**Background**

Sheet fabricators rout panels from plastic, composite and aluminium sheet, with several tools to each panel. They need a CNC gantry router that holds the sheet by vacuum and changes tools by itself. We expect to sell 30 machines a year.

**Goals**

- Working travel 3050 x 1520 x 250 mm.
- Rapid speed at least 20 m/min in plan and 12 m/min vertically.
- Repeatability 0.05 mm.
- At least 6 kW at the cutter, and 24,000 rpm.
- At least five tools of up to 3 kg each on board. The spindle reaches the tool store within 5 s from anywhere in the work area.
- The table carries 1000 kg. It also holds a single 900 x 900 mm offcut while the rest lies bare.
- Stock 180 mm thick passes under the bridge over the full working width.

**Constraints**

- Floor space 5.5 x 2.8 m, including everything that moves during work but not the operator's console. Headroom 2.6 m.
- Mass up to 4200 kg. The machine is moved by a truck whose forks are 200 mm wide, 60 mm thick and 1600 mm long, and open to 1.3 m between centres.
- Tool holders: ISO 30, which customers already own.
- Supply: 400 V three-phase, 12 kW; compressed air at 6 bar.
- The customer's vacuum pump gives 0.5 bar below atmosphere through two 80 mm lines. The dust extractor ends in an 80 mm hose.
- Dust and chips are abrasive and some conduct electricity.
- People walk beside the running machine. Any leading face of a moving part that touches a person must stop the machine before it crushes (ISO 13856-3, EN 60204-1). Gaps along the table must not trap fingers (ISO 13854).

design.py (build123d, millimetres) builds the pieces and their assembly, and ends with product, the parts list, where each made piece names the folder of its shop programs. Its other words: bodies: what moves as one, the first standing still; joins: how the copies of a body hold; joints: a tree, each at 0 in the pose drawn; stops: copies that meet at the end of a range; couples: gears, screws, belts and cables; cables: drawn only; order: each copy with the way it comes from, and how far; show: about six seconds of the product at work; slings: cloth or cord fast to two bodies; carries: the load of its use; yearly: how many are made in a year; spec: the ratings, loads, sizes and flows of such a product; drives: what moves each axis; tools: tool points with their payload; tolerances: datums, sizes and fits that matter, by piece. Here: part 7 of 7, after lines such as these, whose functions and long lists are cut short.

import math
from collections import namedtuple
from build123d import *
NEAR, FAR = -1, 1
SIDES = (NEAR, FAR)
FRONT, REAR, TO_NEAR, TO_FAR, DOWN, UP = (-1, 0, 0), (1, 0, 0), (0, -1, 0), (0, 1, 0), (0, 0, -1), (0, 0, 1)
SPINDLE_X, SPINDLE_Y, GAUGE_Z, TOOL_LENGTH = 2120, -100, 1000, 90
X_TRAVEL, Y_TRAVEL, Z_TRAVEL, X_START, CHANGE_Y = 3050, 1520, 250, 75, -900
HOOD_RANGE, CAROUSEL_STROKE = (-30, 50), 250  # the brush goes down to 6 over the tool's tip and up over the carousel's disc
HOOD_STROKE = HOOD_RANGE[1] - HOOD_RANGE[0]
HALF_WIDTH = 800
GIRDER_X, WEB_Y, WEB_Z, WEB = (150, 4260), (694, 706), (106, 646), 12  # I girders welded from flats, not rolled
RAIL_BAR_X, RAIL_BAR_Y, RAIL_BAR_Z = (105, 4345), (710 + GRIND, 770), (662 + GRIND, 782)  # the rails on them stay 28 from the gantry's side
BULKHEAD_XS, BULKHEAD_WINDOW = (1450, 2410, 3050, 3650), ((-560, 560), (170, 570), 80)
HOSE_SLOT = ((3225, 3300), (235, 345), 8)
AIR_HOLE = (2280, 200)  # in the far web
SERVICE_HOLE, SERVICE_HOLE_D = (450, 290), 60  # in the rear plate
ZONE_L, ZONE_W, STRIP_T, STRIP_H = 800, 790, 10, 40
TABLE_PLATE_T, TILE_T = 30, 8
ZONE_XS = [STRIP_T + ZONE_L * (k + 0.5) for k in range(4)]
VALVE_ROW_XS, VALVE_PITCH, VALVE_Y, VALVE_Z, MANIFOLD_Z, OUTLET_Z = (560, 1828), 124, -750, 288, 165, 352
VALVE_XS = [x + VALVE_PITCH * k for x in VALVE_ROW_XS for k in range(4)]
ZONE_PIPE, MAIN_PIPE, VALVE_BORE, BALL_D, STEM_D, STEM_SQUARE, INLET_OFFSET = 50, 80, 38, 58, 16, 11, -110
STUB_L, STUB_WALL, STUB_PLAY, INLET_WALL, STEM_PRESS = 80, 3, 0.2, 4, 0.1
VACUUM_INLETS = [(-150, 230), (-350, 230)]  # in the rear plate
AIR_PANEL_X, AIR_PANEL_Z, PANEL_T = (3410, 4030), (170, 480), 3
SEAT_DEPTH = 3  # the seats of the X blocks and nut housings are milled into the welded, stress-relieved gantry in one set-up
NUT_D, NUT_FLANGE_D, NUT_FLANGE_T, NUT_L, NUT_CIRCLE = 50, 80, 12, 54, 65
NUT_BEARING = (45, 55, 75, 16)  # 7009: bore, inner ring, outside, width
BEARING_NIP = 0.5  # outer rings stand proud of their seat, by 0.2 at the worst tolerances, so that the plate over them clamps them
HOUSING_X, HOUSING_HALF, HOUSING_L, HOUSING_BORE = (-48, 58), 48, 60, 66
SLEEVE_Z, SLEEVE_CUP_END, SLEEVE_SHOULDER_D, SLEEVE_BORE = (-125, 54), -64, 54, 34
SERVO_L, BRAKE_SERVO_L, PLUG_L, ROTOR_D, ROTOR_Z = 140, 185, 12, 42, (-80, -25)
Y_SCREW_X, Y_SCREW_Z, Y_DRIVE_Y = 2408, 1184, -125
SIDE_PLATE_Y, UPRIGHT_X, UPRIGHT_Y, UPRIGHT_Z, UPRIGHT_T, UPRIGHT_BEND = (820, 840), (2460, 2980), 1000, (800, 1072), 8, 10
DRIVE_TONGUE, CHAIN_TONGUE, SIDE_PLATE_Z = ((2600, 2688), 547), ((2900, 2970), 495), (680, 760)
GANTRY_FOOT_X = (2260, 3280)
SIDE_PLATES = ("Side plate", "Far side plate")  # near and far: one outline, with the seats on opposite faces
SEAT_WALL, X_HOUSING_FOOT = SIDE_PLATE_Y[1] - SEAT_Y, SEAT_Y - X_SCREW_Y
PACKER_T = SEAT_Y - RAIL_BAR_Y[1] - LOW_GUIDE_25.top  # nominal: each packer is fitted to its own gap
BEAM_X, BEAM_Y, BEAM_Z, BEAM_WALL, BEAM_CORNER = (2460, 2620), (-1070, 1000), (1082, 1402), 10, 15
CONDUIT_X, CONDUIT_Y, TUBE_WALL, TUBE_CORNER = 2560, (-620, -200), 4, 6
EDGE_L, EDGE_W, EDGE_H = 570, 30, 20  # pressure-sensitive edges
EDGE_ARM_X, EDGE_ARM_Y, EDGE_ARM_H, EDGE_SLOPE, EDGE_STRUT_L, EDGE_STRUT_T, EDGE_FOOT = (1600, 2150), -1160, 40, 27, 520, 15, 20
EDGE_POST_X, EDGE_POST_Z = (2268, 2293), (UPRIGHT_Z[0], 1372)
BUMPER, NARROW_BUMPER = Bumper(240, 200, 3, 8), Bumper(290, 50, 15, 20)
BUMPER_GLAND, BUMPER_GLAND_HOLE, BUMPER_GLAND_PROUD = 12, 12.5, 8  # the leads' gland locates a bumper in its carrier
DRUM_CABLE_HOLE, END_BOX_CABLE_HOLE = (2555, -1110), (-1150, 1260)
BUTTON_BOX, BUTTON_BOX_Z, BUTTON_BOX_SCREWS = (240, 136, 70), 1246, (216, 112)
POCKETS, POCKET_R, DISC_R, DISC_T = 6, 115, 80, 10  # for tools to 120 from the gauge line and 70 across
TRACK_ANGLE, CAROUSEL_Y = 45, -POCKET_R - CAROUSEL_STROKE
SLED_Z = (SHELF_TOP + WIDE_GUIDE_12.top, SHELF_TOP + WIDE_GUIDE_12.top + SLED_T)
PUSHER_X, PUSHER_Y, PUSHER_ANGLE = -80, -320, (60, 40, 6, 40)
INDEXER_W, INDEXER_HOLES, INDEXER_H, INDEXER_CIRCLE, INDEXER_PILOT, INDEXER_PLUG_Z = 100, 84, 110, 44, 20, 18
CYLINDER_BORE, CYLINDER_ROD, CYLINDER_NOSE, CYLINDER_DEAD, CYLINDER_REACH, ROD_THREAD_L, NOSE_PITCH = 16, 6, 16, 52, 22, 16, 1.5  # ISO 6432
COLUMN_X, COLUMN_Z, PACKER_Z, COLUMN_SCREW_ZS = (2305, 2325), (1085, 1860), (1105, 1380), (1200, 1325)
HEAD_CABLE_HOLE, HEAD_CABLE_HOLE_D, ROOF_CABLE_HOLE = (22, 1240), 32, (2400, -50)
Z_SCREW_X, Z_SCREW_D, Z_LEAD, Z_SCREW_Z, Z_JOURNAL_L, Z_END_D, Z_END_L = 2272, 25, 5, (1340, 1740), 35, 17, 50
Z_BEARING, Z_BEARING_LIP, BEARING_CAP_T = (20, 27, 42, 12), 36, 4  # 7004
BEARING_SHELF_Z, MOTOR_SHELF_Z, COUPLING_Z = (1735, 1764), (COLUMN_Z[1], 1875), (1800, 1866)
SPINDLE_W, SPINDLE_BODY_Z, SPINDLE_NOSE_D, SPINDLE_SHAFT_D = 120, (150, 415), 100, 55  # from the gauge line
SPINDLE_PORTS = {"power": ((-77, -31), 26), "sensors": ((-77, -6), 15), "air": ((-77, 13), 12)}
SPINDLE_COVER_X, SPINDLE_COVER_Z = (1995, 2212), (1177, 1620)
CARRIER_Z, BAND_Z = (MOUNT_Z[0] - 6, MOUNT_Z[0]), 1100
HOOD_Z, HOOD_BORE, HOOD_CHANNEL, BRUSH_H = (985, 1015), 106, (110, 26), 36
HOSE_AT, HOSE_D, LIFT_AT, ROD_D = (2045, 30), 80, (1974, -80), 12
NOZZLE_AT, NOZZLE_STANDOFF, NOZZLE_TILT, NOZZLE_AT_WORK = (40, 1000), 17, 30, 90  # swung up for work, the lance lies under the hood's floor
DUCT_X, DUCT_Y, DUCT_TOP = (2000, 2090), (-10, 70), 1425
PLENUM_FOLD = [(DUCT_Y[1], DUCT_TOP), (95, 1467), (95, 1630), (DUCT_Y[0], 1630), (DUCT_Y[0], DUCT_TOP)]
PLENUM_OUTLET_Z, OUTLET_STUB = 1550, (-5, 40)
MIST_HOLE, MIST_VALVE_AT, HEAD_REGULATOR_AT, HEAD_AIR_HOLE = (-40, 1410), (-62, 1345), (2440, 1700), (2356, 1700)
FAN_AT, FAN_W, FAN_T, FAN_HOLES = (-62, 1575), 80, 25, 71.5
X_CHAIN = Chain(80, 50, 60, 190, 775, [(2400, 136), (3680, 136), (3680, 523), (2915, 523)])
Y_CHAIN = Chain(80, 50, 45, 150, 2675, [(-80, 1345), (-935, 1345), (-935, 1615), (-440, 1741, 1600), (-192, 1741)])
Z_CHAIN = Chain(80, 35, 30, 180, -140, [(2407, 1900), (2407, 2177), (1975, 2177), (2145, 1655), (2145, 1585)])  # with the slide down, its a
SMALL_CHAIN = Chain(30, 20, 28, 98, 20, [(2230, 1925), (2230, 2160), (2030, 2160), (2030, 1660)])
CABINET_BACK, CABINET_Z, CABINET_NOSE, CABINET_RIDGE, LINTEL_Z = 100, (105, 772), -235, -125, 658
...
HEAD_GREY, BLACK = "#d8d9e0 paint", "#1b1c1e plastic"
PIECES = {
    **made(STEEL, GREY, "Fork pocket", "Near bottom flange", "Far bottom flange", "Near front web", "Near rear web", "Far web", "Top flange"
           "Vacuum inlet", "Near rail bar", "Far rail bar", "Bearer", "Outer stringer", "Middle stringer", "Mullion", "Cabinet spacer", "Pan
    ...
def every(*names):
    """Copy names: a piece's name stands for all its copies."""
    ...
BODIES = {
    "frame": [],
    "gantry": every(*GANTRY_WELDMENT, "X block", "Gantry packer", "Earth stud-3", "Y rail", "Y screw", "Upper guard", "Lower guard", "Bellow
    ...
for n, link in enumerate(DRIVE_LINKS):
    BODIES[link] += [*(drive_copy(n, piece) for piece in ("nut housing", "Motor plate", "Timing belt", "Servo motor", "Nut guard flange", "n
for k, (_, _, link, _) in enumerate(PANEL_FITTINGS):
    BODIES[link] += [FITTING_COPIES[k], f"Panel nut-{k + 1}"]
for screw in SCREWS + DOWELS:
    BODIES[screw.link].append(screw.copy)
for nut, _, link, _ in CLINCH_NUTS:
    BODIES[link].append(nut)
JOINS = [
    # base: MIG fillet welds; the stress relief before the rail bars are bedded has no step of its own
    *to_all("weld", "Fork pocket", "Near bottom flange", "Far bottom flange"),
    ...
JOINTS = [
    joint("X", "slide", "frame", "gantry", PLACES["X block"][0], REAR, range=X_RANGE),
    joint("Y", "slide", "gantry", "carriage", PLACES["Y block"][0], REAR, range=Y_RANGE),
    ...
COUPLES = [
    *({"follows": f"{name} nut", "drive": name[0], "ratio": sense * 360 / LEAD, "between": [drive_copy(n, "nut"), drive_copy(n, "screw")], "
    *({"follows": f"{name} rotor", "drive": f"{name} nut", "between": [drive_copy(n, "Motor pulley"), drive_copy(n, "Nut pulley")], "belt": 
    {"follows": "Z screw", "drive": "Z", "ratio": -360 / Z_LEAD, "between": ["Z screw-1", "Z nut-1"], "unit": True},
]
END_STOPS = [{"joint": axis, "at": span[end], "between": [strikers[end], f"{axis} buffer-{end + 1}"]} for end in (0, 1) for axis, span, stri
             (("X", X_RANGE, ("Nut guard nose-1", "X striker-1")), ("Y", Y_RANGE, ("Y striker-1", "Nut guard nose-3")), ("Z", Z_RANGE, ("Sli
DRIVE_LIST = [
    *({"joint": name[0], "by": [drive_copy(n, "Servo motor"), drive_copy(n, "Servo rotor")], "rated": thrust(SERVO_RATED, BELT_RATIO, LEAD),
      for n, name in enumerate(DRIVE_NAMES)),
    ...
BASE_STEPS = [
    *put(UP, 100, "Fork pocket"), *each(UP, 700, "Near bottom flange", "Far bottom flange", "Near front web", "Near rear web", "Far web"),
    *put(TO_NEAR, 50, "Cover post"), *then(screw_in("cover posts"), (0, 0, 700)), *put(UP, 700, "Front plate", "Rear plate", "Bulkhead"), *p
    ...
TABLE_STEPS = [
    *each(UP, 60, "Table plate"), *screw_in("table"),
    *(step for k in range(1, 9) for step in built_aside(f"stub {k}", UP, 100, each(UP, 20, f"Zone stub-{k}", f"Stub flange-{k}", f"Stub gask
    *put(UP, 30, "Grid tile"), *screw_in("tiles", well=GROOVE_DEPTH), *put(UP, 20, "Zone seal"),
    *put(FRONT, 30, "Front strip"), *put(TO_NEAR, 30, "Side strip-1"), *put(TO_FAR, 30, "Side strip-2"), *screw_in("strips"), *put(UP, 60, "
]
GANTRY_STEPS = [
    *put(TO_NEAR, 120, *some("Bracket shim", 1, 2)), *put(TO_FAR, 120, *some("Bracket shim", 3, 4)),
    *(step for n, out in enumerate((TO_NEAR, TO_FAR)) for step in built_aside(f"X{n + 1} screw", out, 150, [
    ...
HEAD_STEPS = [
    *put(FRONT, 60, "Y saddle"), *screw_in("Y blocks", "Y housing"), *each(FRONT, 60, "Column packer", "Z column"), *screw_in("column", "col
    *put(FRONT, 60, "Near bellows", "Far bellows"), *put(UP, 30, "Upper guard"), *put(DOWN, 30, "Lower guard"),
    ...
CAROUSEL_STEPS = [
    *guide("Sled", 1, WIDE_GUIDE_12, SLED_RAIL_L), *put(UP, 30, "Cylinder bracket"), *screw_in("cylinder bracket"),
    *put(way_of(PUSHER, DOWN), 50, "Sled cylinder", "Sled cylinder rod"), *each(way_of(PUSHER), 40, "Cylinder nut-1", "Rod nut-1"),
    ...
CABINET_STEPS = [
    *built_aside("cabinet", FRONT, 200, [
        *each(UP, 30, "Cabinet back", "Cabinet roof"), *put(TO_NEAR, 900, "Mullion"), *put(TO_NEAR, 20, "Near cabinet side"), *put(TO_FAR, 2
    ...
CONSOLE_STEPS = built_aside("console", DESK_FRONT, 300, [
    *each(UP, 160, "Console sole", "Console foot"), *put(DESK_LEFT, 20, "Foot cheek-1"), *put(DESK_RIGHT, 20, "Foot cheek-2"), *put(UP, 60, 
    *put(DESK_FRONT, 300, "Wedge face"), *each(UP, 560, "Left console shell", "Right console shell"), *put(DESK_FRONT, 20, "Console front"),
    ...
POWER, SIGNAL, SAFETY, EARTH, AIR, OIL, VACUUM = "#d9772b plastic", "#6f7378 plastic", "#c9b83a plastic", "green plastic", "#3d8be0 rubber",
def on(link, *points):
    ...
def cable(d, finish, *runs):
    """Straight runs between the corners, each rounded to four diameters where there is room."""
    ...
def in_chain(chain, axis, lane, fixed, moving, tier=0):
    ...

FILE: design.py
def terminal(name, end, offset=0, number=1, height=25):
    """A point on the upper (1) or lower (-1) face of a cased unit."""
    _, length, depth = {**CASES, **DIN_CASES}[name]
    return (PLACES[name][number - 1] * Pos(offset, end * length / 2, min(height, depth / 2 + 2))).position


def back_of(name, number, depth=40):
    return [(PLACES[name][number - 1] * Pos(0, 0, -depth - more)).position for more in (30, 0)]


def to_lane(spot, z):
    return [spot, Vector(spot.X, spot.Y, z)]


def wire(d, finish, start, end, z):
    """From unit to unit along the panels, at height z."""
    return cable(d, finish, on("frame", *to_lane(start, z), *to_lane(end, z)[::-1]))


def wire_round(d, finish, start, end, low, y, high):
    """From under the DIN rail, round its end at y, to a unit above it."""
    return cable(d, finish, on("frame", *to_lane(start, low), (start.X, y, low), (end.X, y, high), *to_lane(end, high)[::-1]))


def relay(end, offset, height=57):
    return terminal("Safety relay", end, offset, height=height)


def through_x_chain(lane):
    y, z = X_CHAIN.across + lane.across, RISER[2] - lane.tier
    return [*in_chain(X_CHAIN, "Y", lane.across, "frame", "gantry", lane.tier), *on("gantry", (riser(lane, z)[0], y, z), riser(lane, z))]


def riser(lane, z):
    """Up the inside of the far upright."""
    return RISER[0] + lane.across, RISER[1] + lane.tier, z


def to_gantry(start, name, finish, *runs):
    """A cable that runs along the cabinet's floor, through the X chain and into the far drive cover, and on from there."""
    d, lane, tier = LANES[name]
    y, x, z, drop = X_CHAIN.across + lane, -86 - lane - 1.6 * tier, X_CHAIN.corners[0][1] + tier, 320 + tier
    exit_y, exit_z = EXIT_AT[0] + lane, EXIT_AT[1] + tier
    return cable(d, finish, on("frame", start, (start.X, start.Y, drop), (x, start.Y, drop), (x, start.Y, exit_z), (x, exit_y, exit_z), (130, exit_y, exit_z), (400, exit_y, exit_z), (1200, y, z), (2200, y, z)),
                 through_x_chain(LANES[name]), *runs)


def from_air_panel(lane, rise):
    """Through the slot in the near web, across the base and through the far web into the X chain."""
    x, y, z = AIR_HOLE[0] + rise / 2, X_CHAIN.across + lane.across, AIR_HOLE[1] + rise
    return [*on("frame", (SLOT_X + 60, -770, SLOT_Z + rise), (SLOT_X, -740, SLOT_Z + rise), (SLOT_X, 450, SLOT_Z + rise), (x, 450, z), (x, y, z), (2330, y, X_CHAIN.corners[0][1] + lane.tier)),
            *through_x_chain(lane)]


def board_plug(x, y):
    return (PLACES["IO board"][0] * Pos(x, y, BOARD[2] + 4)).position

def along_base(start, name, finish, *runs):
    """A lead that leaves the cabinet beside the X chain's cables."""
    d, y = BASE_LEADS[name]
    x = 740 - y
    return cable(d, finish, on("frame", *to_lane(start, 165), (x, start.Y, 120), (x, y, 120), (x, y, BASE_LEAD_Z), (CABINET_BACK + 8, y, BASE_LEAD_Z)), *runs)


def to_air_panel(name, rise):
    x, y, z = AIR_HOLE[0] - 8, BASE_LEADS[name][1], AIR_HOLE[1] + rise
    return on("frame", (AIR_HOLE[0] - 90, y, BASE_LEAD_Z), (x, y + 10, z), (x, 420, z), (SLOT_X + 20, 420, SLOT_Z + 40 + rise), (SLOT_X + 20, -730, SLOT_Z + 40 + rise))


def to_head(lane):
    z = Y_CHAIN.corners[0][1] + lane.tier
    return [*on("gantry", riser(lane, z), (Y_CHAIN.across + lane.across, 780, z)), *in_chain(Y_CHAIN, "X", lane.across, "gantry", "carriage", -lane.tier)]


def in_head(lane, y, x=None):
    """Where a cable of the Y chain turns, inside the head's cover."""
    return x or Y_CHAIN.across + lane.across, y, HEAD_LANE_Z - lane.tier


def box_to_head(offset, lane, y):
    x = Y_CHAIN.across + lane.across
    return [*on("gantry", JUNCTION_FAR + Vector(offset, 0, 0), (JUNCTION_FAR.X + offset, y - 100, BEAM_LANE_Z), (x, y, BEAM_LANE_Z), (x, y, Y_CHAIN.corners[0][1] + lane.tier)),
            *in_chain(Y_CHAIN, "X", lane.across, "gantry", "carriage", -lane.tier)]


def on_track(link, *points):
    return on(link, *((TRACK * Pos(point)).position for point in points))


def into_drum(dx, dy, z):
    return on("gantry", *((DRUM_CABLE_HOLE[0] + dx, DRUM_CABLE_HOLE[1] + dy, level) for level in (z, DRUM_LANE_Z + dx + dy)))


def spindle_port(name, rise=30):
    return [(SPINDLE * Pos(*SPINDLE_PORTS[name][0], SPINDLE_BODY_Z[1] + PLUG_L + more)).position for more in (rise, 0)]


def valve_port(dy, dz, reach):
    """On the back of the head's valve block, inside the spindle cover."""
    return [(SPINDLE_COVER_X[0] + more, MIST_VALVE_AT[0] + dy, MIST_VALVE_AT[1] + dz) for more in (reach, 0)]


def lug_barrel(number):
    return [(PLACES["Earth lug"][number - 1] * Pos(-LUG_L - more, 0, 4)).position for more in (20, 0)]


def stud_lug(number, way):
    lug = (PLACES["Earth stud"][number - 1] * Pos(0, 0, 4.5)).position
    return [lug + Vector(way) * reach for reach in (40, 6)]


def on_desk(*points):
    return on("frame", *((CONSOLE * Pos(point)).position for point in points))


def behind_beam(start, over, to, z):
    """Along the beam's top from the junction box, over its edge, and on along its back."""
    back, onward_y = BEAM_X[1] + 11, over + math.copysign(100, over)
    return on("gantry", start, (start.X, over, BEAM_LANE_Z), (back, onward_y, BEAM_LANE_Z), (back, 2 * onward_y - over, z), (back, to, z))


def bumper_lead(place, core=0, size=BUMPER):
    """Into a bumper's gland; where the chain runs on, core -1 comes and 1 leaves."""
    return on("gantry", *((place * Pos(2.5 * core, 0, -size.carrier - BUMPER_GLAND_PROUD - more)).position for more in (24, 0)))


def to_rear_bumper(side, y, place):
    """Down the beam's back at y, over the upright's cap and along the side plate."""
    back, top, rear, wall = BEAM_X[1] + 11, BEAM_Z[0] + 8, UPRIGHT_X[1] + 16, side * (SIDE_PLATE_Y[1] + 5)
    return on("gantry", (back, y, top), (back, wall, top), (rear, wall, top), (rear, wall, 850), (GANTRY_FOOT_X[1] - 32, wall, SIDE_PLATE_Z[1])) + bumper_lead(place, -1)


def from_rear_bumper(side, z, place):
    """Back along the side plate, and round the upright at height z."""
    rear, wall = UPRIGHT_X[1] + 10, side * (SIDE_PLATE_Y[1] + 10)
    return bumper_lead(place, 1)[::-1] + on("gantry", (GANTRY_FOOT_X[1] - 32, wall, SIDE_PLATE_Z[1] + 8), (rear, wall, z), (rear, side * UPRIGHT_LANE_Y, z))


def plug(n, reach=55):
    return [(SERVOS[n] * Pos(0, 0, -SERVO_L - PLUG_L - more)).position for more in (reach, 0)]


def hose(d, *points):
    return {"d": d, "finish": VACUUM, "through": [["frame", list(spot), list(way)] for spot, way in points]}


def zone_hose(k):
    x, side = ZONE_XS[k // 2], SIDES[k % 2]
    stub = (x, side * ZONE_W / 2, RAIL_BAR_Z[1] + TABLE_PLATE_T - STUB_L)
    past_bulkhead = [((BULKHEAD_XS[1], -80 - 260 * (k % 2), 420), REAR)] if x > BULKHEAD_XS[1] else []
    return hose(ZONE_PIPE + 6, ((VALVE_XS[k], VALVE_Y + 100, OUTLET_Z), TO_FAR), *past_bulkhead, ((x, -stub[1], stub[2]) if k // 2 % 2 else stub, UP))


def main_hose(x, inlet, lane):
    turn = x + INLET_OFFSET
    return hose(MAIN_PIPE + 6, ((turn, VALVE_Y + 110, MANIFOLD_Z), TO_FAR), ((turn + lane, *inlet), REAR), ((GIRDER_X[1] - 66, *inlet), REAR))


RISER, HEAD_LANE_Z, BEAM_LANE_Z = (2780, 917, X_CHAIN.corners[-1][1]), Y_CHAIN.corners[-1][1], BEAM_Z[1] + 12
Z_CHAIN_X, Z_CHAIN_END_X, SMALL_CHAIN_X, DRUM_LANE_Z = Z_CHAIN.corners[0][0], Z_CHAIN.corners[-1][0], SMALL_CHAIN.corners[0][0], 915
UPRIGHT_LANE_Y = UPRIGHT_Y + 4
JUNCTION_NEAR, JUNCTION_FAR = (terminal("Junction box", end, height=12) for end in SIDES)
SLOT_X, SLOT_Z, SCREEN_BACK = middle(HOSE_SLOT[0]), middle(HOSE_SLOT[1]), DESK_Y[0] + SCREEN_DEPTH
AIR_MAIN, PUSHER_PORT_YS, PUSHER_Z = terminal("Air regulator", 1), (PUSHER_Y - 6, PUSHER_Y - CYLINDER_DEAD - CAROUSEL_STROKE + 6), middle(SLED_Z)
HEAD_MULTICORE, Z_SWITCH_LEAD, REGULATOR_OUTLET, GLAND_END = Lane(8, 20, 10), Lane(4, 31, 10), terminal("Air regulator", 1, 0, 3), back_of("Cable gland", 1, 14)[1]

# Supply rails
#   400 V three-phase, 50 A: 4-pole isolator; main breaker, in at the top and out at the bottom; filter, contactor; then a 32 A breaker for the inverter (25 A),
#     and a 16 A breaker and the terminal block for four servo drives (2.6 A, peak 8 A each)
#   neutral and earth: from the isolator to the mains terminals; earth on to the terminal block, with a wire of its own to each gear panel, each door, the base
#     and the gantry, and a core in each motor cable
#   230 V, 6 A: one phase from the main breaker's load side and neutral, into the bottom of the control breaker; from its top the power supply and the filter fan
#   24 V, 10 A: power supply; numerical control, IO board, safety relay, console, switches, camera, and by the signal terminals the spindle's own blower (1 A)
#   24 V behind the safety relay: stepper drive (2.8 A), Z brake (0.4 A), all valves of the gantry, and the air panel's valve 1, which vents the gantry's air when off
# Motors and what drives them
#   X1, X2, Y, Z servos with their encoders: servo drives 1 to 4, one hybrid cable 12 each (4 x 1 mm2 and two pairs); the Z brake hangs on the brake output of drive 4
#   spindle with its encoder and thermistor: inverter, one hybrid cable 17 (4 x 4 mm2 and four pairs)
#   carousel indexer with its encoder and reference switch: stepper drive, one hybrid cable 8; step, direction, enable and reference run between drive and control
# Inputs and outputs; what rides on the gantry is reached by the signal terminals, the multicore and the junction box on the beam, the rest by cables along the base
#   IO board, out, switching the plus: drawbar, sled, hood raise, hood lower and mist valves, cover fan; in: four home switches, air and vacuum switches, sled out, hood up
#   numerical control, out: the air panel's valves 2 and 3; in: the limit switches at the minus ends of X, Y and Z, sled home, hood down, tool clamp sensors, buttons, camera
# Stop circuit, category 1 of EN 60204-1: three stop buttons, two safety edges and five safety bumpers, on both channels of the safety relay, by cables of their own
#   the bumpers of each leg form a chain, which the junction box puts in series with the edges
#   at once: the control brakes all axes and the spindle; the valves lose their 24 V, and the gantry its air
#   0.2 s later, when the axes stand: safe torque off on the four servo drives; stepper drive and Z brake lose their 24 V, and the brake closes
#   4 s later, when the spindle stands: safe torque off on the inverter, and the contactor opens
#   the drawbar's 24 V also passes the standstill monitor, which listens on the spindle's motor leads
# Air, 6 bar, from the shop's line at the panel's first regulator
#   valve 1: the gantry's line, to the sled valve and, by the head's regulator and valve block, to drawbar, hood cylinder and mist mixer
#   valves 2 and 3, vacuum switch: pilot and sense lines to the vacuum pump, which stands behind the machine and is no part of it
#   second regulator: 1 bar on the oil tank, which feeds the mist mixer
# Plugs, push-in fittings, tees, hose clips and cable ties are left out
CABLES = [
    to_gantry(terminal("Servo drive", -1, 18, 1), "X1", POWER, on("gantry", riser(LANES["X1"], 1140), (2640, 780, 1140), (2640, -780, 1140), (RISER[0], -RISER[1], 1140),
                                                                  (RISER[0], -RISER[1], 720), plug(0)[0] + Vector(0, 0, 125), *plug(0))),
    to_gantry(terminal("Servo drive", -1, 18, 2), "X2", POWER, on("gantry", (plug(1)[0].X, 950, RISER[2]), *plug(1))),
    to_gantry(terminal("Servo drive", -1, 18, 3), "Y", POWER, to_head(LANES["Y"]),
              on("carriage", in_head(LANES["Y"], HEAD_CABLE_HOLE[0]), (2400, HEAD_CABLE_HOLE[0], 1890), (2270, HEAD_CABLE_HOLE[0], 1890), (2270, *HEAD_CABLE_HOLE), (2445, *HEAD_CABLE_HOLE),
                 (2445, plug(2, 75)[0].Y, HEAD_CABLE_HOLE[1]), *plug(2, 75))),
    to_gantry(terminal("Servo drive", -1, 18, 4), "Z", BLACK, to_head(LANES["Z"]),
              on("carriage", in_head(LANES["Z"], ROOF_CABLE_HOLE[1]), in_head(LANES["Z"], *ROOF_CABLE_HOLE[::-1]), (*ROOF_CABLE_HOLE, 2045), (Z_SCREW_X + 70, SPINDLE_Y + 5, 2045))),
    to_gantry(terminal("Spindle inverter", -1, -50), "spindle", POWER, to_head(LANES["spindle"]),
              on("carriage", in_head(LANES["spindle"], Z_CHAIN.across + 25), in_head(LANES["spindle"], Z_CHAIN.across + 25, Z_CHAIN_X)), in_chain(Z_CHAIN, "Y", 25, "carriage", "slide"),
              on("slide", (Z_CHAIN_END_X, Z_CHAIN.across + 25, 1540), *spindle_port("power", 55))),
    to_gantry(terminal("Stepper drive", -1, 10), "stepper", POWER,
              on("gantry", riser(LANES["stepper"], END_BOX_CABLE_HOLE[1]), (2640, 780, END_BOX_CABLE_HOLE[1]), (2640, *END_BOX_CABLE_HOLE), (DRUM_CABLE_HOLE[0], *END_BOX_CABLE_HOLE)),
              into_drum(0, 0, 1150), on_track("gantry", (185, -420, 826), (130, -390, 826), (100, -445, 826)),
              on_track("sled", (100, -570, 835), (38, -570, 848), (45, CAROUSEL_Y - 95, 848), (0, CAROUSEL_Y - 95, 848), (0, CAROUSEL_Y - 52, SLED_Z[1] + INDEXER_PLUG_Z))),
    # the multicore, the stop circuit's cable, and their branches
    to_gantry(terminal("Signal terminals", 1, -10), "multicore", SIGNAL, on("gantry", riser(LANES["multicore"], 1395)), behind_beam(JUNCTION_FAR, 200, 780, 1395)[::-1]),
    to_gantry(relay(1, 18, 25), "stop", BLACK, on("gantry", riser(LANES["stop"], 1380)), behind_beam(JUNCTION_FAR - Vector(14, 0, 0), 230, 780, 1380)[::-1]),
    cable(8, BLACK, box_to_head(30, HEAD_MULTICORE, 140), on("carriage", in_head(HEAD_MULTICORE, 0), (2400, 0, 1880), (SMALL_CHAIN_X, 0, 1880)), in_chain(SMALL_CHAIN, "Y", -5, "carriage", "slide")[:-1],
          on("slide", (2030, 12, 1635.5), (2030, -40, 1635.5), (2030, -40, MIST_HOLE[1]), (1975, MIST_HOLE[0], MIST_HOLE[1]), terminal("Mist valve", 1, -17))),
    cable(6, BLACK, behind_beam(JUNCTION_NEAR + Vector(18, 0, 0), -650, -1100, 1360), on("gantry", (CONDUIT_X, END_BOX_CABLE_HOLE[0], 1266), (2450, END_BOX_CABLE_HOLE[0], 1266),
                                (2450, -1271, BUTTON_BOX_Z), (2520, -1271, BUTTON_BOX_Z), (2540, -1250, BUTTON_BOX_Z), back_of("Stop button", 2)[1])),
    cable(4, BLACK, behind_beam(JUNCTION_NEAR - Vector(8, 0, 0), -660, -1100, 1368), on("gantry", (2463, -1150, 1341), terminal("Solenoid valve", 1, 18, 4))),
    cable(4, BLACK, behind_beam(JUNCTION_FAR - Vector(25, 0, 0), 250, 1016, 1352), on("gantry", (2367, 1016, 1300), (2367, 1030, Y_SCREW_Z), (2367, 985, Y_SCREW_Z), (2367, 985, 1134), (2407, 985, 1134),
                                                                                      terminal("Home switch", 1, 0, 5))),
    cable(4, BLACK, behind_beam(JUNCTION_NEAR - Vector(22, 0, 0), -690, -1085, 1336), on("gantry", (BEAM_X[1] + 11, -1085, 1132), (2385, -1085, 1132), (2385, -1050, 1134), terminal("Home switch", -1, 0, 4))),
    cable(4, BLACK, behind_beam(JUNCTION_FAR - Vector(35, 0, 0), 270, 1016, 1360), on("gantry", (EDGE_POST_X[0], 1016, 1360))),
    cable(4, BLACK, behind_beam(JUNCTION_NEAR - Vector(14, 0, 0), -670, -1105, 1378), into_drum(6, 2, 1378), on_track("gantry", (60, -560, 900), (PUSHER_X, -580, 900), (PUSHER_X, -585, PUSHER_Z + 8.5))),
    cable(4, BLACK, behind_beam(JUNCTION_NEAR, -680, -1087, 1344), on("gantry", (BEAM_X[1] + 8, -1087, 1061), (2200, -1087, 1061), (2130, EDGE_ARM_Y, 1064), (PLACES["Safety edge"][0] * Pos(EDGE_L / 2, 0, EDGE_H / 2)).position)),
    cable(4, BLACK, on("gantry", back_of("Stop button", 2)[1], (2560, -1248, 1236), (2672, -1248, 1236), back_of("White button", 1)[1])),
    cable(4, BLACK, on("gantry", back_of("Stop button", 2)[1], (2530, -1250, 1240), (2510, -1271, 1241), (2440, -1271, 1241), (2440, -1271, 1068), *to_lane(back_of("White button", 3)[0], 1068)[::-1], back_of("White button", 3)[1])),
    cable(4, BLACK, on("gantry", *back_of("White button", 2)[::-1], *back_of("White button", 3))),
    cable(4, SIGNAL, box_to_head(40, Z_SWITCH_LEAD, 120), on("carriage", in_head(Z_SWITCH_LEAD, -15), (2400, -15, 1880), (2298, -15, 1880), terminal("Home switch", 1, 0, 7))),
    cable(4, SIGNAL, on("carriage", terminal("Home switch", -1, 0, 7), terminal("Home switch", 1, 0, 6))),    cable(5, BLACK, on("slide", terminal("Mist valve", 1, -20, height=12), (1983, -10, 1400), (1975, 130, 1330), (2040, 165, 1320), (PLACES["Camera"][0] * Pos(135, 0, 65)).position)),
    cable(5, BLACK, on("slide", terminal("Mist valve", 1, 17, height=12), (1983, -79, FAN_AT[1] - FAN_W / 2))),
    cable(4, BLACK, on("slide", terminal("Mist valve", -1, 18, height=21), (*LIFT_AT, CARRIER_Z[1] + CYLINDER_DEAD + HOOD_STROKE))),
    cable(4, SIGNAL, on("slide", terminal("Mist valve", 1, -8), (1975, MIST_HOLE[0] - 6, MIST_HOLE[1]), (2015, MIST_HOLE[0] - 6, MIST_HOLE[1]), (2020, -70, 1457), *spindle_port("sensors"))),
    cable(4, BLACK, on("slide", terminal("Mist valve", 1, -12, height=10), (1980, MIST_HOLE[0], MIST_HOLE[1] + 6), (2015, MIST_HOLE[0], MIST_HOLE[1] + 6), (2015, -60, 1519), *back_of("White button", 4))),
    cable(4, BLACK, on("slide", *back_of("White button", 4)[::-1], *back_of("Red button", 1))),
    # the bumpers' chains: near rear, drum, near front; far rear, far front
    cable(4, BLACK, behind_beam(JUNCTION_NEAR + Vector(8, 0, 0), -640, -1079, 1328), to_rear_bumper(NEAR, -1079, BUMPERS[0])),
    cable(4, BLACK, from_rear_bumper(NEAR, 820, BUMPERS[0]), on("gantry", (2658, -UPRIGHT_LANE_Y, 820)), bumper_lead(BUMPERS[3], -1)),
    cable(4, BLACK, bumper_lead(BUMPERS[3], 1)[::-1], on("gantry", (2658, -1165, 780), (2658, -1110, 780), (2187, -1110, 780)), bumper_lead(BUMPER_ARM, size=NARROW_BUMPER)),
    cable(4, BLACK, behind_beam(JUNCTION_FAR + Vector(14, 0, 0), 170, 900, 1344), to_rear_bumper(FAR, 900, BUMPERS[1])),
    cable(4, BLACK, from_rear_bumper(FAR, 835, BUMPERS[1]), on("gantry", (2450, UPRIGHT_LANE_Y, 835), (2450, 850, 785), (2292, 850, 750)), bumper_lead(BUMPERS[2])),
    # along the base
    *(along_base(board_plug(20 + 5 * side, -34), name, SIGNAL, on("frame", (200, BASE_LEADS[name][1], BASE_LEAD_Z), (700, 714, 235 + 3 * side), (4360, 714, 235 + 3 * side),
                                                                 (4360, 714, 746), (4360, side * 777, 746), terminal("Home switch", side, 0, n)))
      for n, side, name in zip((1, 2), SIDES, DRIVE_NAMES)),
    along_base(terminal("Signal terminals", -1, 30), "X limit", SIGNAL, on("frame", (130, BASE_LEADS["X limit"][1], BASE_LEAD_Z), (130, 777, 300), (130, 777, 746), terminal("Home switch", -1, 0, 3))),
    along_base(terminal("Signal terminals", -1, 10), "air panel", SIGNAL, to_air_panel("air panel", 0), on("frame", (3795, -735, SLOT_Z + 30), terminal("Pressure switch", -1, -15, 2))),
    along_base(relay(-1, 12, 25), "air dump", SIGNAL, to_air_panel("air dump", 6), on("frame", *to_lane(terminal("Solenoid valve", 1, -20, 1, 35), SLOT_Z + 46)[::-1])),
    *(cable(4, SIGNAL, on("frame", terminal("Pressure switch", -1, 15, 2, 14 + 3 * k), (3825, -750, 325), (end.X, -775, end.Z + 35), end))
      for k, end in enumerate((terminal("Pressure switch", 1, 15), *(terminal("Solenoid valve", 1, -20, n, 35) for n in (2, 3))))),
    # air and oil
    *(cable(6, AIR, on("frame", AIR_MAIN, (end.X, end.Y, AIR_MAIN.Z), end))
      for end in (*(terminal("Solenoid valve", face, -8, n, 24) for n, face in ((1, 1), (2, 1), (3, -1))), terminal("Pressure switch", -1, 0, 2, 24))),
    cable(6, AIR, on("frame", AIR_MAIN, AIR_MAIN - Vector(45, 0, 0), terminal("Air regulator", -1, 0, 2) + Vector(40, 0, 0), terminal("Air regulator", -1, 0, 2))),
    cable(4, AIR, on("frame", terminal("Air regulator", 1, 0, 2), (3795, -733, 275), (3795, -744, 315), *to_lane(terminal("Mist oil tank", -1, 28, height=35), 315)[::-1])),
    cable(4, OIL, on("frame", *to_lane(terminal("Mist oil tank", -1, -7.5, height=35), 180)), from_air_panel(HOSE_LANES["oil"], -7), to_head(HOSE_LANES["oil"]),
          on("carriage", in_head(HOSE_LANES["oil"], Z_CHAIN.across - 15), in_head(HOSE_LANES["oil"], Z_CHAIN.across - 15, Z_CHAIN_X)), in_chain(Z_CHAIN, "Y", -15, "carriage", "slide"),
          on("slide", (Z_CHAIN_END_X, Z_CHAIN.across - 15, 1485), (2015, Z_CHAIN.across - 15, 1485), *valve_port(-5, -4, 20))),
    cable(6, AIR, on("frame", terminal("Solenoid valve", -1, 18, 1, 35), (3560, -750, 190)), from_air_panel(HOSE_LANES["head air"], 0), to_head(HOSE_LANES["head air"]),
          on("carriage", in_head(HOSE_LANES["head air"], Z_CHAIN.across), *((HEAD_REGULATOR_AT[0], y, HEAD_REGULATOR_AT[1]) for y in (Z_CHAIN.across, HEAD_SIDE_Y)))),

    cable(6, BLACK, on("carriage", REGULATOR_OUTLET, *((HEAD_AIR_HOLE[0], y, HEAD_AIR_HOLE[1]) for y in (REGULATOR_OUTLET.Y, Z_CHAIN.across)), (Z_CHAIN_X, Z_CHAIN.across, 1800)),
          in_chain(Z_CHAIN, "Y", 0, "carriage", "slide"), on("slide", (Z_CHAIN_END_X, Z_CHAIN.across, 1495), (2090, -165, 1495), (2008, -160, 1495), (2008, -120, 1420), *valve_port(0, 5, 28))),
    cable(6, AIR, on("slide", *valve_port(5, -4, 42)[::-1], (2037, -50, 1457), *spindle_port("air"))),
    *(cable(4, AIR, on("slide", *to_lane(terminal("Mist valve", -1, offset, height=21), z), (LIFT_AT[0], LIFT_AT[1] + 10, z)))
      for offset, z in ((-4, CARRIER_Z[1] + CYLINDER_DEAD + HOOD_STROKE - 6), (-10, CARRIER_Z[1] + 6))),
    cable(6, AIR, on("frame", terminal("Solenoid valve", -1, 0, 1, 35), (3548, -750, 200)), from_air_panel(HOSE_LANES["sled air"], 7),
          on("gantry", riser(HOSE_LANES["sled air"], 1200), (2640, 780, 1200), (2640, -1130, 1200), (2520, -1170, 1341), (2453, -1170, 1341), terminal("Solenoid valve", 1, 8, 4))),
    *(cable(4, AIR, on("gantry", terminal("Solenoid valve", 1, offset, 4, 12), (2445 + offset, -1195 - offset, 1328), (2510, -1195 - offset, 1328)), into_drum(dx, dy, 1200),
            on_track("gantry", (60, -585 - offset, 900), (PUSHER_X - 24, -585 - offset, 900), *run, (PUSHER_X - 24, y, PUSHER_Z), (PUSHER_X - 10, y, PUSHER_Z)))
      for offset, dx, dy, y, run in ((-18, -6, 2, PUSHER_PORT_YS[0], [(PUSHER_X - 24, -567, PUSHER_Z)]), (-8, 0, -6.2, PUSHER_PORT_YS[1], []))),
    *(cable(10, AIR, on("frame", start, (start.X - 20, -790, 150 + 12 * k), (SLOT_X + 60, -785, SLOT_Z + rise), (SLOT_X, -745, SLOT_Z + rise), (SLOT_X, SERVICE_HOLE[0] + rise / 2, SLOT_Z + rise),
                        (GIRDER_X[1] + 30, SERVICE_HOLE[0] + rise / 2, SERVICE_HOLE[1])))
      for k, (start, rise) in enumerate(((terminal("Solenoid valve", -1, 18, 2, 35), 30), (terminal("Pressure switch", -1, 15), 15), (terminal("Solenoid valve", -1, 18, 3, 35), -20)))),
    cable(6, AIR, on("slide", terminal("Mist valve", -1, -17), (1935, 20, 1230), (1925, 45, 1120)), on("hood", *((NOZZLE * Pos(0, 0, z)).position for z in (-32, -8)))),
    # vacuum
    *(zone_hose(k) for k in range(8)), *(main_hose(x, inlet, lane) for x, inlet, lane in zip(VALVE_ROW_XS, VACUUM_INLETS, (520, 330))),
    # console
    cable(40, "#c9cbd0 plastic", on("frame", *((CONSOLE * Pos(0, POST_Y[1] + more, POST_CABLE_Z)).position for more in (0, 250)), *((PLACES["Cable gland"][0] * Pos(0, 0, out)).position for out in (330, 30)))),
    cable(8, SIGNAL, on_desk((0, POST_Y[1], POST_CABLE_Z), (0, middle(POST_Y), POST_CABLE_Z), (0, middle(POST_Y), 1230), (0, SCREEN_BACK, 1230))),
    cable(5, SAFETY, on_desk((6.5, POST_Y[1], POST_CABLE_Z), (6.5, middle(POST_Y), POST_CABLE_Z), (6.5, middle(POST_Y), KEY_Z)), on("frame", *back_of("Stop button", 3))),
    cable(4, SIGNAL, on_desk((0, 154, 968), (0, 190, 986), (0, 215, 986), (0, 215, SCREEN_Z - SCREEN_HOLES[1] / 2 - 10))),
    *(cable(5, SIGNAL, on("frame", *((place * Pos(0, 0, -depth)).position for depth in (25 if piece == "Port strip" else 40, 85))), on_desk((0, SCREEN_BACK + 30, 1200), (0, SCREEN_BACK, 1200)))
      for piece, panel, _, place in PANEL_FITTINGS if panel == "Console front" and piece != "Stop button"),
    # the tether of the data socket's cap
    cable(3, BLACK, on("frame", *((PLACES["Data socket"][0] * Pos(spot)).position for spot in ((18, 0, 3), (70, 14, 6), (70, -12, 14), (16, 0, 14))))),
    # cabinet
    wire(4, SIGNAL, terminal("Power supply", -1, 35), board_plug(-46, 34), 312),
    *(cable(6, EARTH, on("frame", *to_lane(terminal("Terminal block", -1, offset), z), *lug_barrel(n))) for n, offset, z in ((1, 50, EARTH_AT[1]), (2, 40, 180))),
    *(cable(5, EARTH, on("frame", *to_lane(terminal("Terminal block", -1, 25 - 5 * side), 125), (30, side * 660, 125), (-120, side * 700, 125)), on(link, *stud_lug(n, (0.5, side * 0.866, 0))))
      for n, side, link in zip((1, 2), SIDES, ("near door", "far door"))),
    along_base(terminal("Terminal block", -1, 10), "earth", EARTH, on("frame", (140, BASE_LEADS["earth"][1], BASE_LEAD_Z), *lug_barrel(3))),
    to_gantry(terminal("Terminal block", 1, -10), "earth", EARTH, on("gantry", (RISER[0], 945, 545), (RISER[0], 945, 680), (RISER[0], 860, 720), *stud_lug(3, FRONT))),
    # mains
    *(cable(d, finish, on("frame", (x, HALF_WIDTH + 4, z), (x, 690, z), (x, 690, low), *to_lane(end, low)[::-1])) for d, finish, x, z, low, end in
      ((14, BLACK, ISOLATOR_AT[0] - 5, ISOLATOR_AT[1], 350, terminal("Main breaker", 1)), (7, "#3d8be0 plastic", ISOLATOR_AT[0] + 7, ISOLATOR_AT[1] + 4, 325, terminal("Mains terminals", 1, 5)),
       (7, EARTH, ISOLATOR_AT[0] + 7, ISOLATOR_AT[1] - 4, 310, terminal("Mains terminals", 1, -5)))),
    wire(7, EARTH, terminal("Mains terminals", -1, -5, height=12), terminal("Terminal block", -1, -40, height=12), 118),
    wire_round(12, BLACK, terminal("Main breaker", -1, -12, height=37), terminal("Mains filter", -1, -22, height=45), 145, 668, 345),
    wire(12, BLACK, terminal("Mains filter", -1, 22), terminal("Contactor", 1, -18), 330),
    wire(12, BLACK, terminal("Contactor", -1), terminal("Spindle breaker", -1), 150), wire(12, BLACK, terminal("Spindle breaker", 1), terminal("Spindle inverter", -1, 40), 335),
    wire(12, BLACK, terminal("Contactor", -1, -16), terminal("Servo breaker", -1), 135), wire(7, BLACK, terminal("Servo breaker", 1), terminal("Terminal block", 1, -40), 312),
    *(wire(7, BLACK, terminal("Terminal block", 1, 12 * k), terminal("Servo drive", -1, -18, k), 340 + 8 * k) for k in range(1, 5)),
    wire(7, BLACK, terminal("Spindle inverter", 1, -50), terminal("Braking resistor", 1, 20), 670),
    wire(5, BLACK, terminal("Main breaker", -1, 14), terminal("Control breaker", -1, -9), 172), wire(5, "#3d8be0 plastic", terminal("Mains terminals", -1, 5), terminal("Control breaker", -1, 9), 160),
    wire(5, BLACK, terminal("Control breaker", 1, -9), terminal("Power supply", -1, -25), 375),
    cable(5, BLACK, on("frame", *to_lane(terminal("Control breaker", 1, 9, height=12), 303), (64, -690, 303), (GRILLE_AT[0], -690, 430), (GRILLE_AT[0], FILTER_FAN_DEPTH - HALF_WIDTH, 430))),
    # 24 V and signals
    wire(5, SIGNAL, terminal("Power supply", 1, 25), terminal("Numerical control", 1, -80), 690), wire(5, SIGNAL, terminal("Numerical control", 1, 100), terminal("Stepper drive", 1, 10), 635),
    *(wire(5, SIGNAL, terminal("Numerical control", 1, 100 - 16 * k), terminal("Servo drive", 1, 18, 5 - k), 640 + 7 * k) for k in range(1, 5)),
    wire(5, SIGNAL, terminal("Numerical control", 1, -95), terminal("Spindle inverter", 1, 50), 660), wire(5, SIGNAL, terminal("Power supply", -1, 25), terminal("Safety relay", 1, -12), 360),
    wire(4, SIGNAL, terminal("Safety relay", -1, -12), terminal("Contactor", -1, 20), 170), wire(5, SIGNAL, terminal("Safety relay", 1, 12), terminal("Numerical control", -1, -80), 305),
    wire(8, SIGNAL, terminal("Numerical control", -1, 60), board_plug(35, 27), 390), wire(8, SIGNAL, terminal("Numerical control", -1, 100), terminal("Signal terminals", 1, -45), 335),
    wire(8, SIGNAL, board_plug(-30, -34), terminal("Signal terminals", -1, -20, height=14), 150), wire(6, SIGNAL, board_plug(35, -34), terminal("Signal terminals", -1, -50, height=14), 165),
    wire(4, SIGNAL, terminal("Power supply", -1, 10, height=12), terminal("Signal terminals", 1, 50, height=12), 312),
    # stop circuit: safe torque off, then the 24 V of brake, stepper drive, valves and drawbar
    *(wire(5, SAFETY, relay(1, 25 - 7 * k), terminal("Servo drive", -1, 0, 5 - k, 57), 322 + 7 * k) for k in range(1, 5)), wire(5, SAFETY, relay(1, -10), terminal("Spindle inverter", -1, height=57), 358),
    wire(4, SAFETY, relay(1, -17, 40), terminal("Servo drive", -1, 0, 4, 40), 368), wire(5, SAFETY, relay(1, 8, 40), terminal("Stepper drive", -1, -8, height=40), 360),
    wire(5, SAFETY, relay(-1, 16), terminal("Standstill monitor", -1, -12, height=57), 140), wire(5, SAFETY, terminal("Standstill monitor", 1, -12), board_plug(5, 34), 322),
    wire(6, BLACK, terminal("Spindle inverter", -1, -25, height=70), terminal("Standstill monitor", 1, 12, height=57), 316),
    cable(5, SAFETY, on("frame", *back_of("Stop button", 1)[::-1], (-108, 330, 708), (-108, 330, 330), *to_lane(relay(1, -18), 330)[::-1])),

    cable(6, SIGNAL, on("frame", *back_of("Data socket", 1, 25)[::-1], (-134, -260, 390), *to_lane(terminal("Numerical control", -1, 85), 390)[::-1])),
    cable(8, SIGNAL, on("frame", GLAND_END + Vector(0, 0, 3), (40, 700, GLAND_END.Z + 3), (-45, 660, 215), (-45, -120, 215), (-45, -120, 390), *to_lane(terminal("Numerical control", -1, -55), 390)[::-1])),
    cable(5, SAFETY, on("frame", GLAND_END - Vector(0, 0, 4), (40, 700, GLAND_END.Z - 4), (19, 640, 165), *to_lane(relay(-1, -12), 165)[::-1])),
]


def seat_tolerances(side):
    """In a side plate's own coordinates: the front block's seat is the datum, and the other two lie in its plane."""
    front, *others = ([middle(x) - GANTRY_FOOT_X[0], SEAT_DEPTH if side == FAR else SEAT_WALL, middle(z) - CHAIN_TONGUE[1]] for x, z in side_plate_seats())
    return {"general": "ISO 2768-mK", "datums": [front], "features": [{"at": spot, "place": 0.06} for spot in others]}


product = {
    "name": "CNC gantry router 3050 x 1520 with tool carousel",
    "yearly": 30,
    "pieces": PIECES,
    "bodies": BODIES,
    "joins": JOINS,
    "joints": JOINTS,
    "couples": COUPLES,
    "stops": END_STOPS,
    "drives": DRIVE_LIST,
    "tools": [{"on": "Cutter-1", "at": [SPINDLE_X, SPINDLE_Y, GAUGE_Z - TOOL_LENGTH], "payload_kg": 3}],
    "slings": [["X energy chain-1", "frame", "gantry"], ["Y energy chain-1", "gantry", "carriage"], ["Z energy chain-1", "carriage", "slide"], ["Small energy chain-1", "carriage", "slide"],
               ["Near bellows-1", "gantry", "carriage"], ["Far bellows-1", "gantry", "carriage"], ["Hood bellows-1", "slide", "hood"], ["Dust hose-1", "slide", "hood"]],
    "cables": CABLES,
    "order": BASE_STEPS + TABLE_STEPS + GANTRY_STEPS + HEAD_STEPS + CAROUSEL_STEPS + CABINET_STEPS + CONSOLE_STEPS,
    "show": [{"move": {"X": -1700, "Y": 500, "Z": 120, "mist arm": NOZZLE_AT_WORK, "spindle": 720}, "seconds": 1.2},
             {"move": {"Z": -80, "hood lift": HOOD_RANGE[0], "spindle": 1440}, "seconds": 0.6},
             {"move": {"Y": -400, "spindle": 2520}, "seconds": 1, "steady": True},
             {"move": {"X": -100, "spindle": 3600}, "seconds": 1.2, "steady": True},
             {"move": {"Y": CHANGE_Y - SPINDLE_Y, "Z": 160, "hood lift": HOOD_RANGE[1], "spindle": 3960}, "seconds": 0.6},
             {"move": {"carousel slide": CAROUSEL_STROKE, "carousel index": 360 / POCKETS}, "seconds": 0.8},
             {"move": {"X": 0, "Y": 0, "Z": 0, "hood lift": 0, "mist arm": 0, "carousel slide": 0, "carousel index": 0}, "seconds": 0.9}],
    "carries": [{"on": every("Grid tile"), "newtons": 9800}],
    "tolerances": {**{name: {"general": "ISO 2768-mK", "datums": [[HOUSING_HALF - 4, 0, -BEARING_NIP], [*foot, -HOUSING_L / 2], [0, 0, -NUT_BEARING[3]]],
                             "features": [{"at": [0, 0, -NUT_BEARING[3]], "size": "H7", "position": 0.05, "ra": 0.8}, {"at": [HOUSING_BORE / 2 + 2, 0, -2 * NUT_BEARING[3]], "place": 0.1}]}
                      for name, foot in (("X nut housing", (X_HOUSING_FOOT, 0)), ("Y nut housing", (0, HOUSING_HALF)))},
                   "Nut sleeve": {"general": "ISO 2768-fH", "datums": [[NUT_BEARING[0] / 2, 0, -NUT_BEARING[3]]],
                                  "features": [{"at": [NUT_BEARING[0] / 2, 0, -NUT_BEARING[3]], "size": "js6", "ra": 0.8},
                                               {"at": [NUT_D / 2, 0, SLEEVE_Z[0] + NUT_L / 2], "size": "H7", "position": 0.02, "ra": 0.8}]},
                   "Bearing shelf": {"general": "ISO 2768-mK", "datums": [[0, Z_BEARING[2] - 5, BEARING_SHELF_Z[1] - BEARING_NIP], [COLUMN_X[0] - Z_SCREW_X, 0, middle(BEARING_SHELF_Z)]],
                                     "features": [{"at": [0, 0, middle(BEARING_SHELF_Z)], "size": "H7", "position": 0.05, "ra": 0.8}, {"at": [Z_BEARING_LIP / 2 + 1.5, 0, Z_SCREW_Z[1]], "place": 0.1}]},
                   **{name: seat_tolerances(side) for side, name in zip(SIDES, SIDE_PLATES)},
                   "Gantry packer": {"general": "ISO 2768-mK", "datums": [[0, 0, 0]], "features": [{"at": [0, 0, PACKER_T], "place": 0.005}]},
                   "together": [["Z column", "Column packer"], ["Z column", "Y saddle"], ["Z column", "Bearing shelf"], ["Z column", "Motor shelf"], ["Spindle mount", "Z slide"]]},
    "spec": {"grams": 3800000, "volts": 400, "watts": 12000,
             "flows": [{"of": "air", "in": [SPINDLE_X, SPINDLE_Y - 38, HOOD_Z[0] - PANEL_T - BRUSH_H], "out": [middle(DUCT_X), PLENUM_FOLD[1][0], PLENUM_OUTLET_Z], "bore": 24},
                       *({"of": "air", "in": [x, VALVE_Y + 95, OUTLET_Z], "out": [VALVE_ROW_XS[k // 4] + INLET_OFFSET, VALVE_Y + 105, MANIFOLD_Z], "bore": 32,
                          "open": {f"valve {k + 1}": 0 if k else -90}, "shut": {f"valve {k + 1}": 90 if k else 0}} for k, x in enumerate(VALVE_XS))]},
}
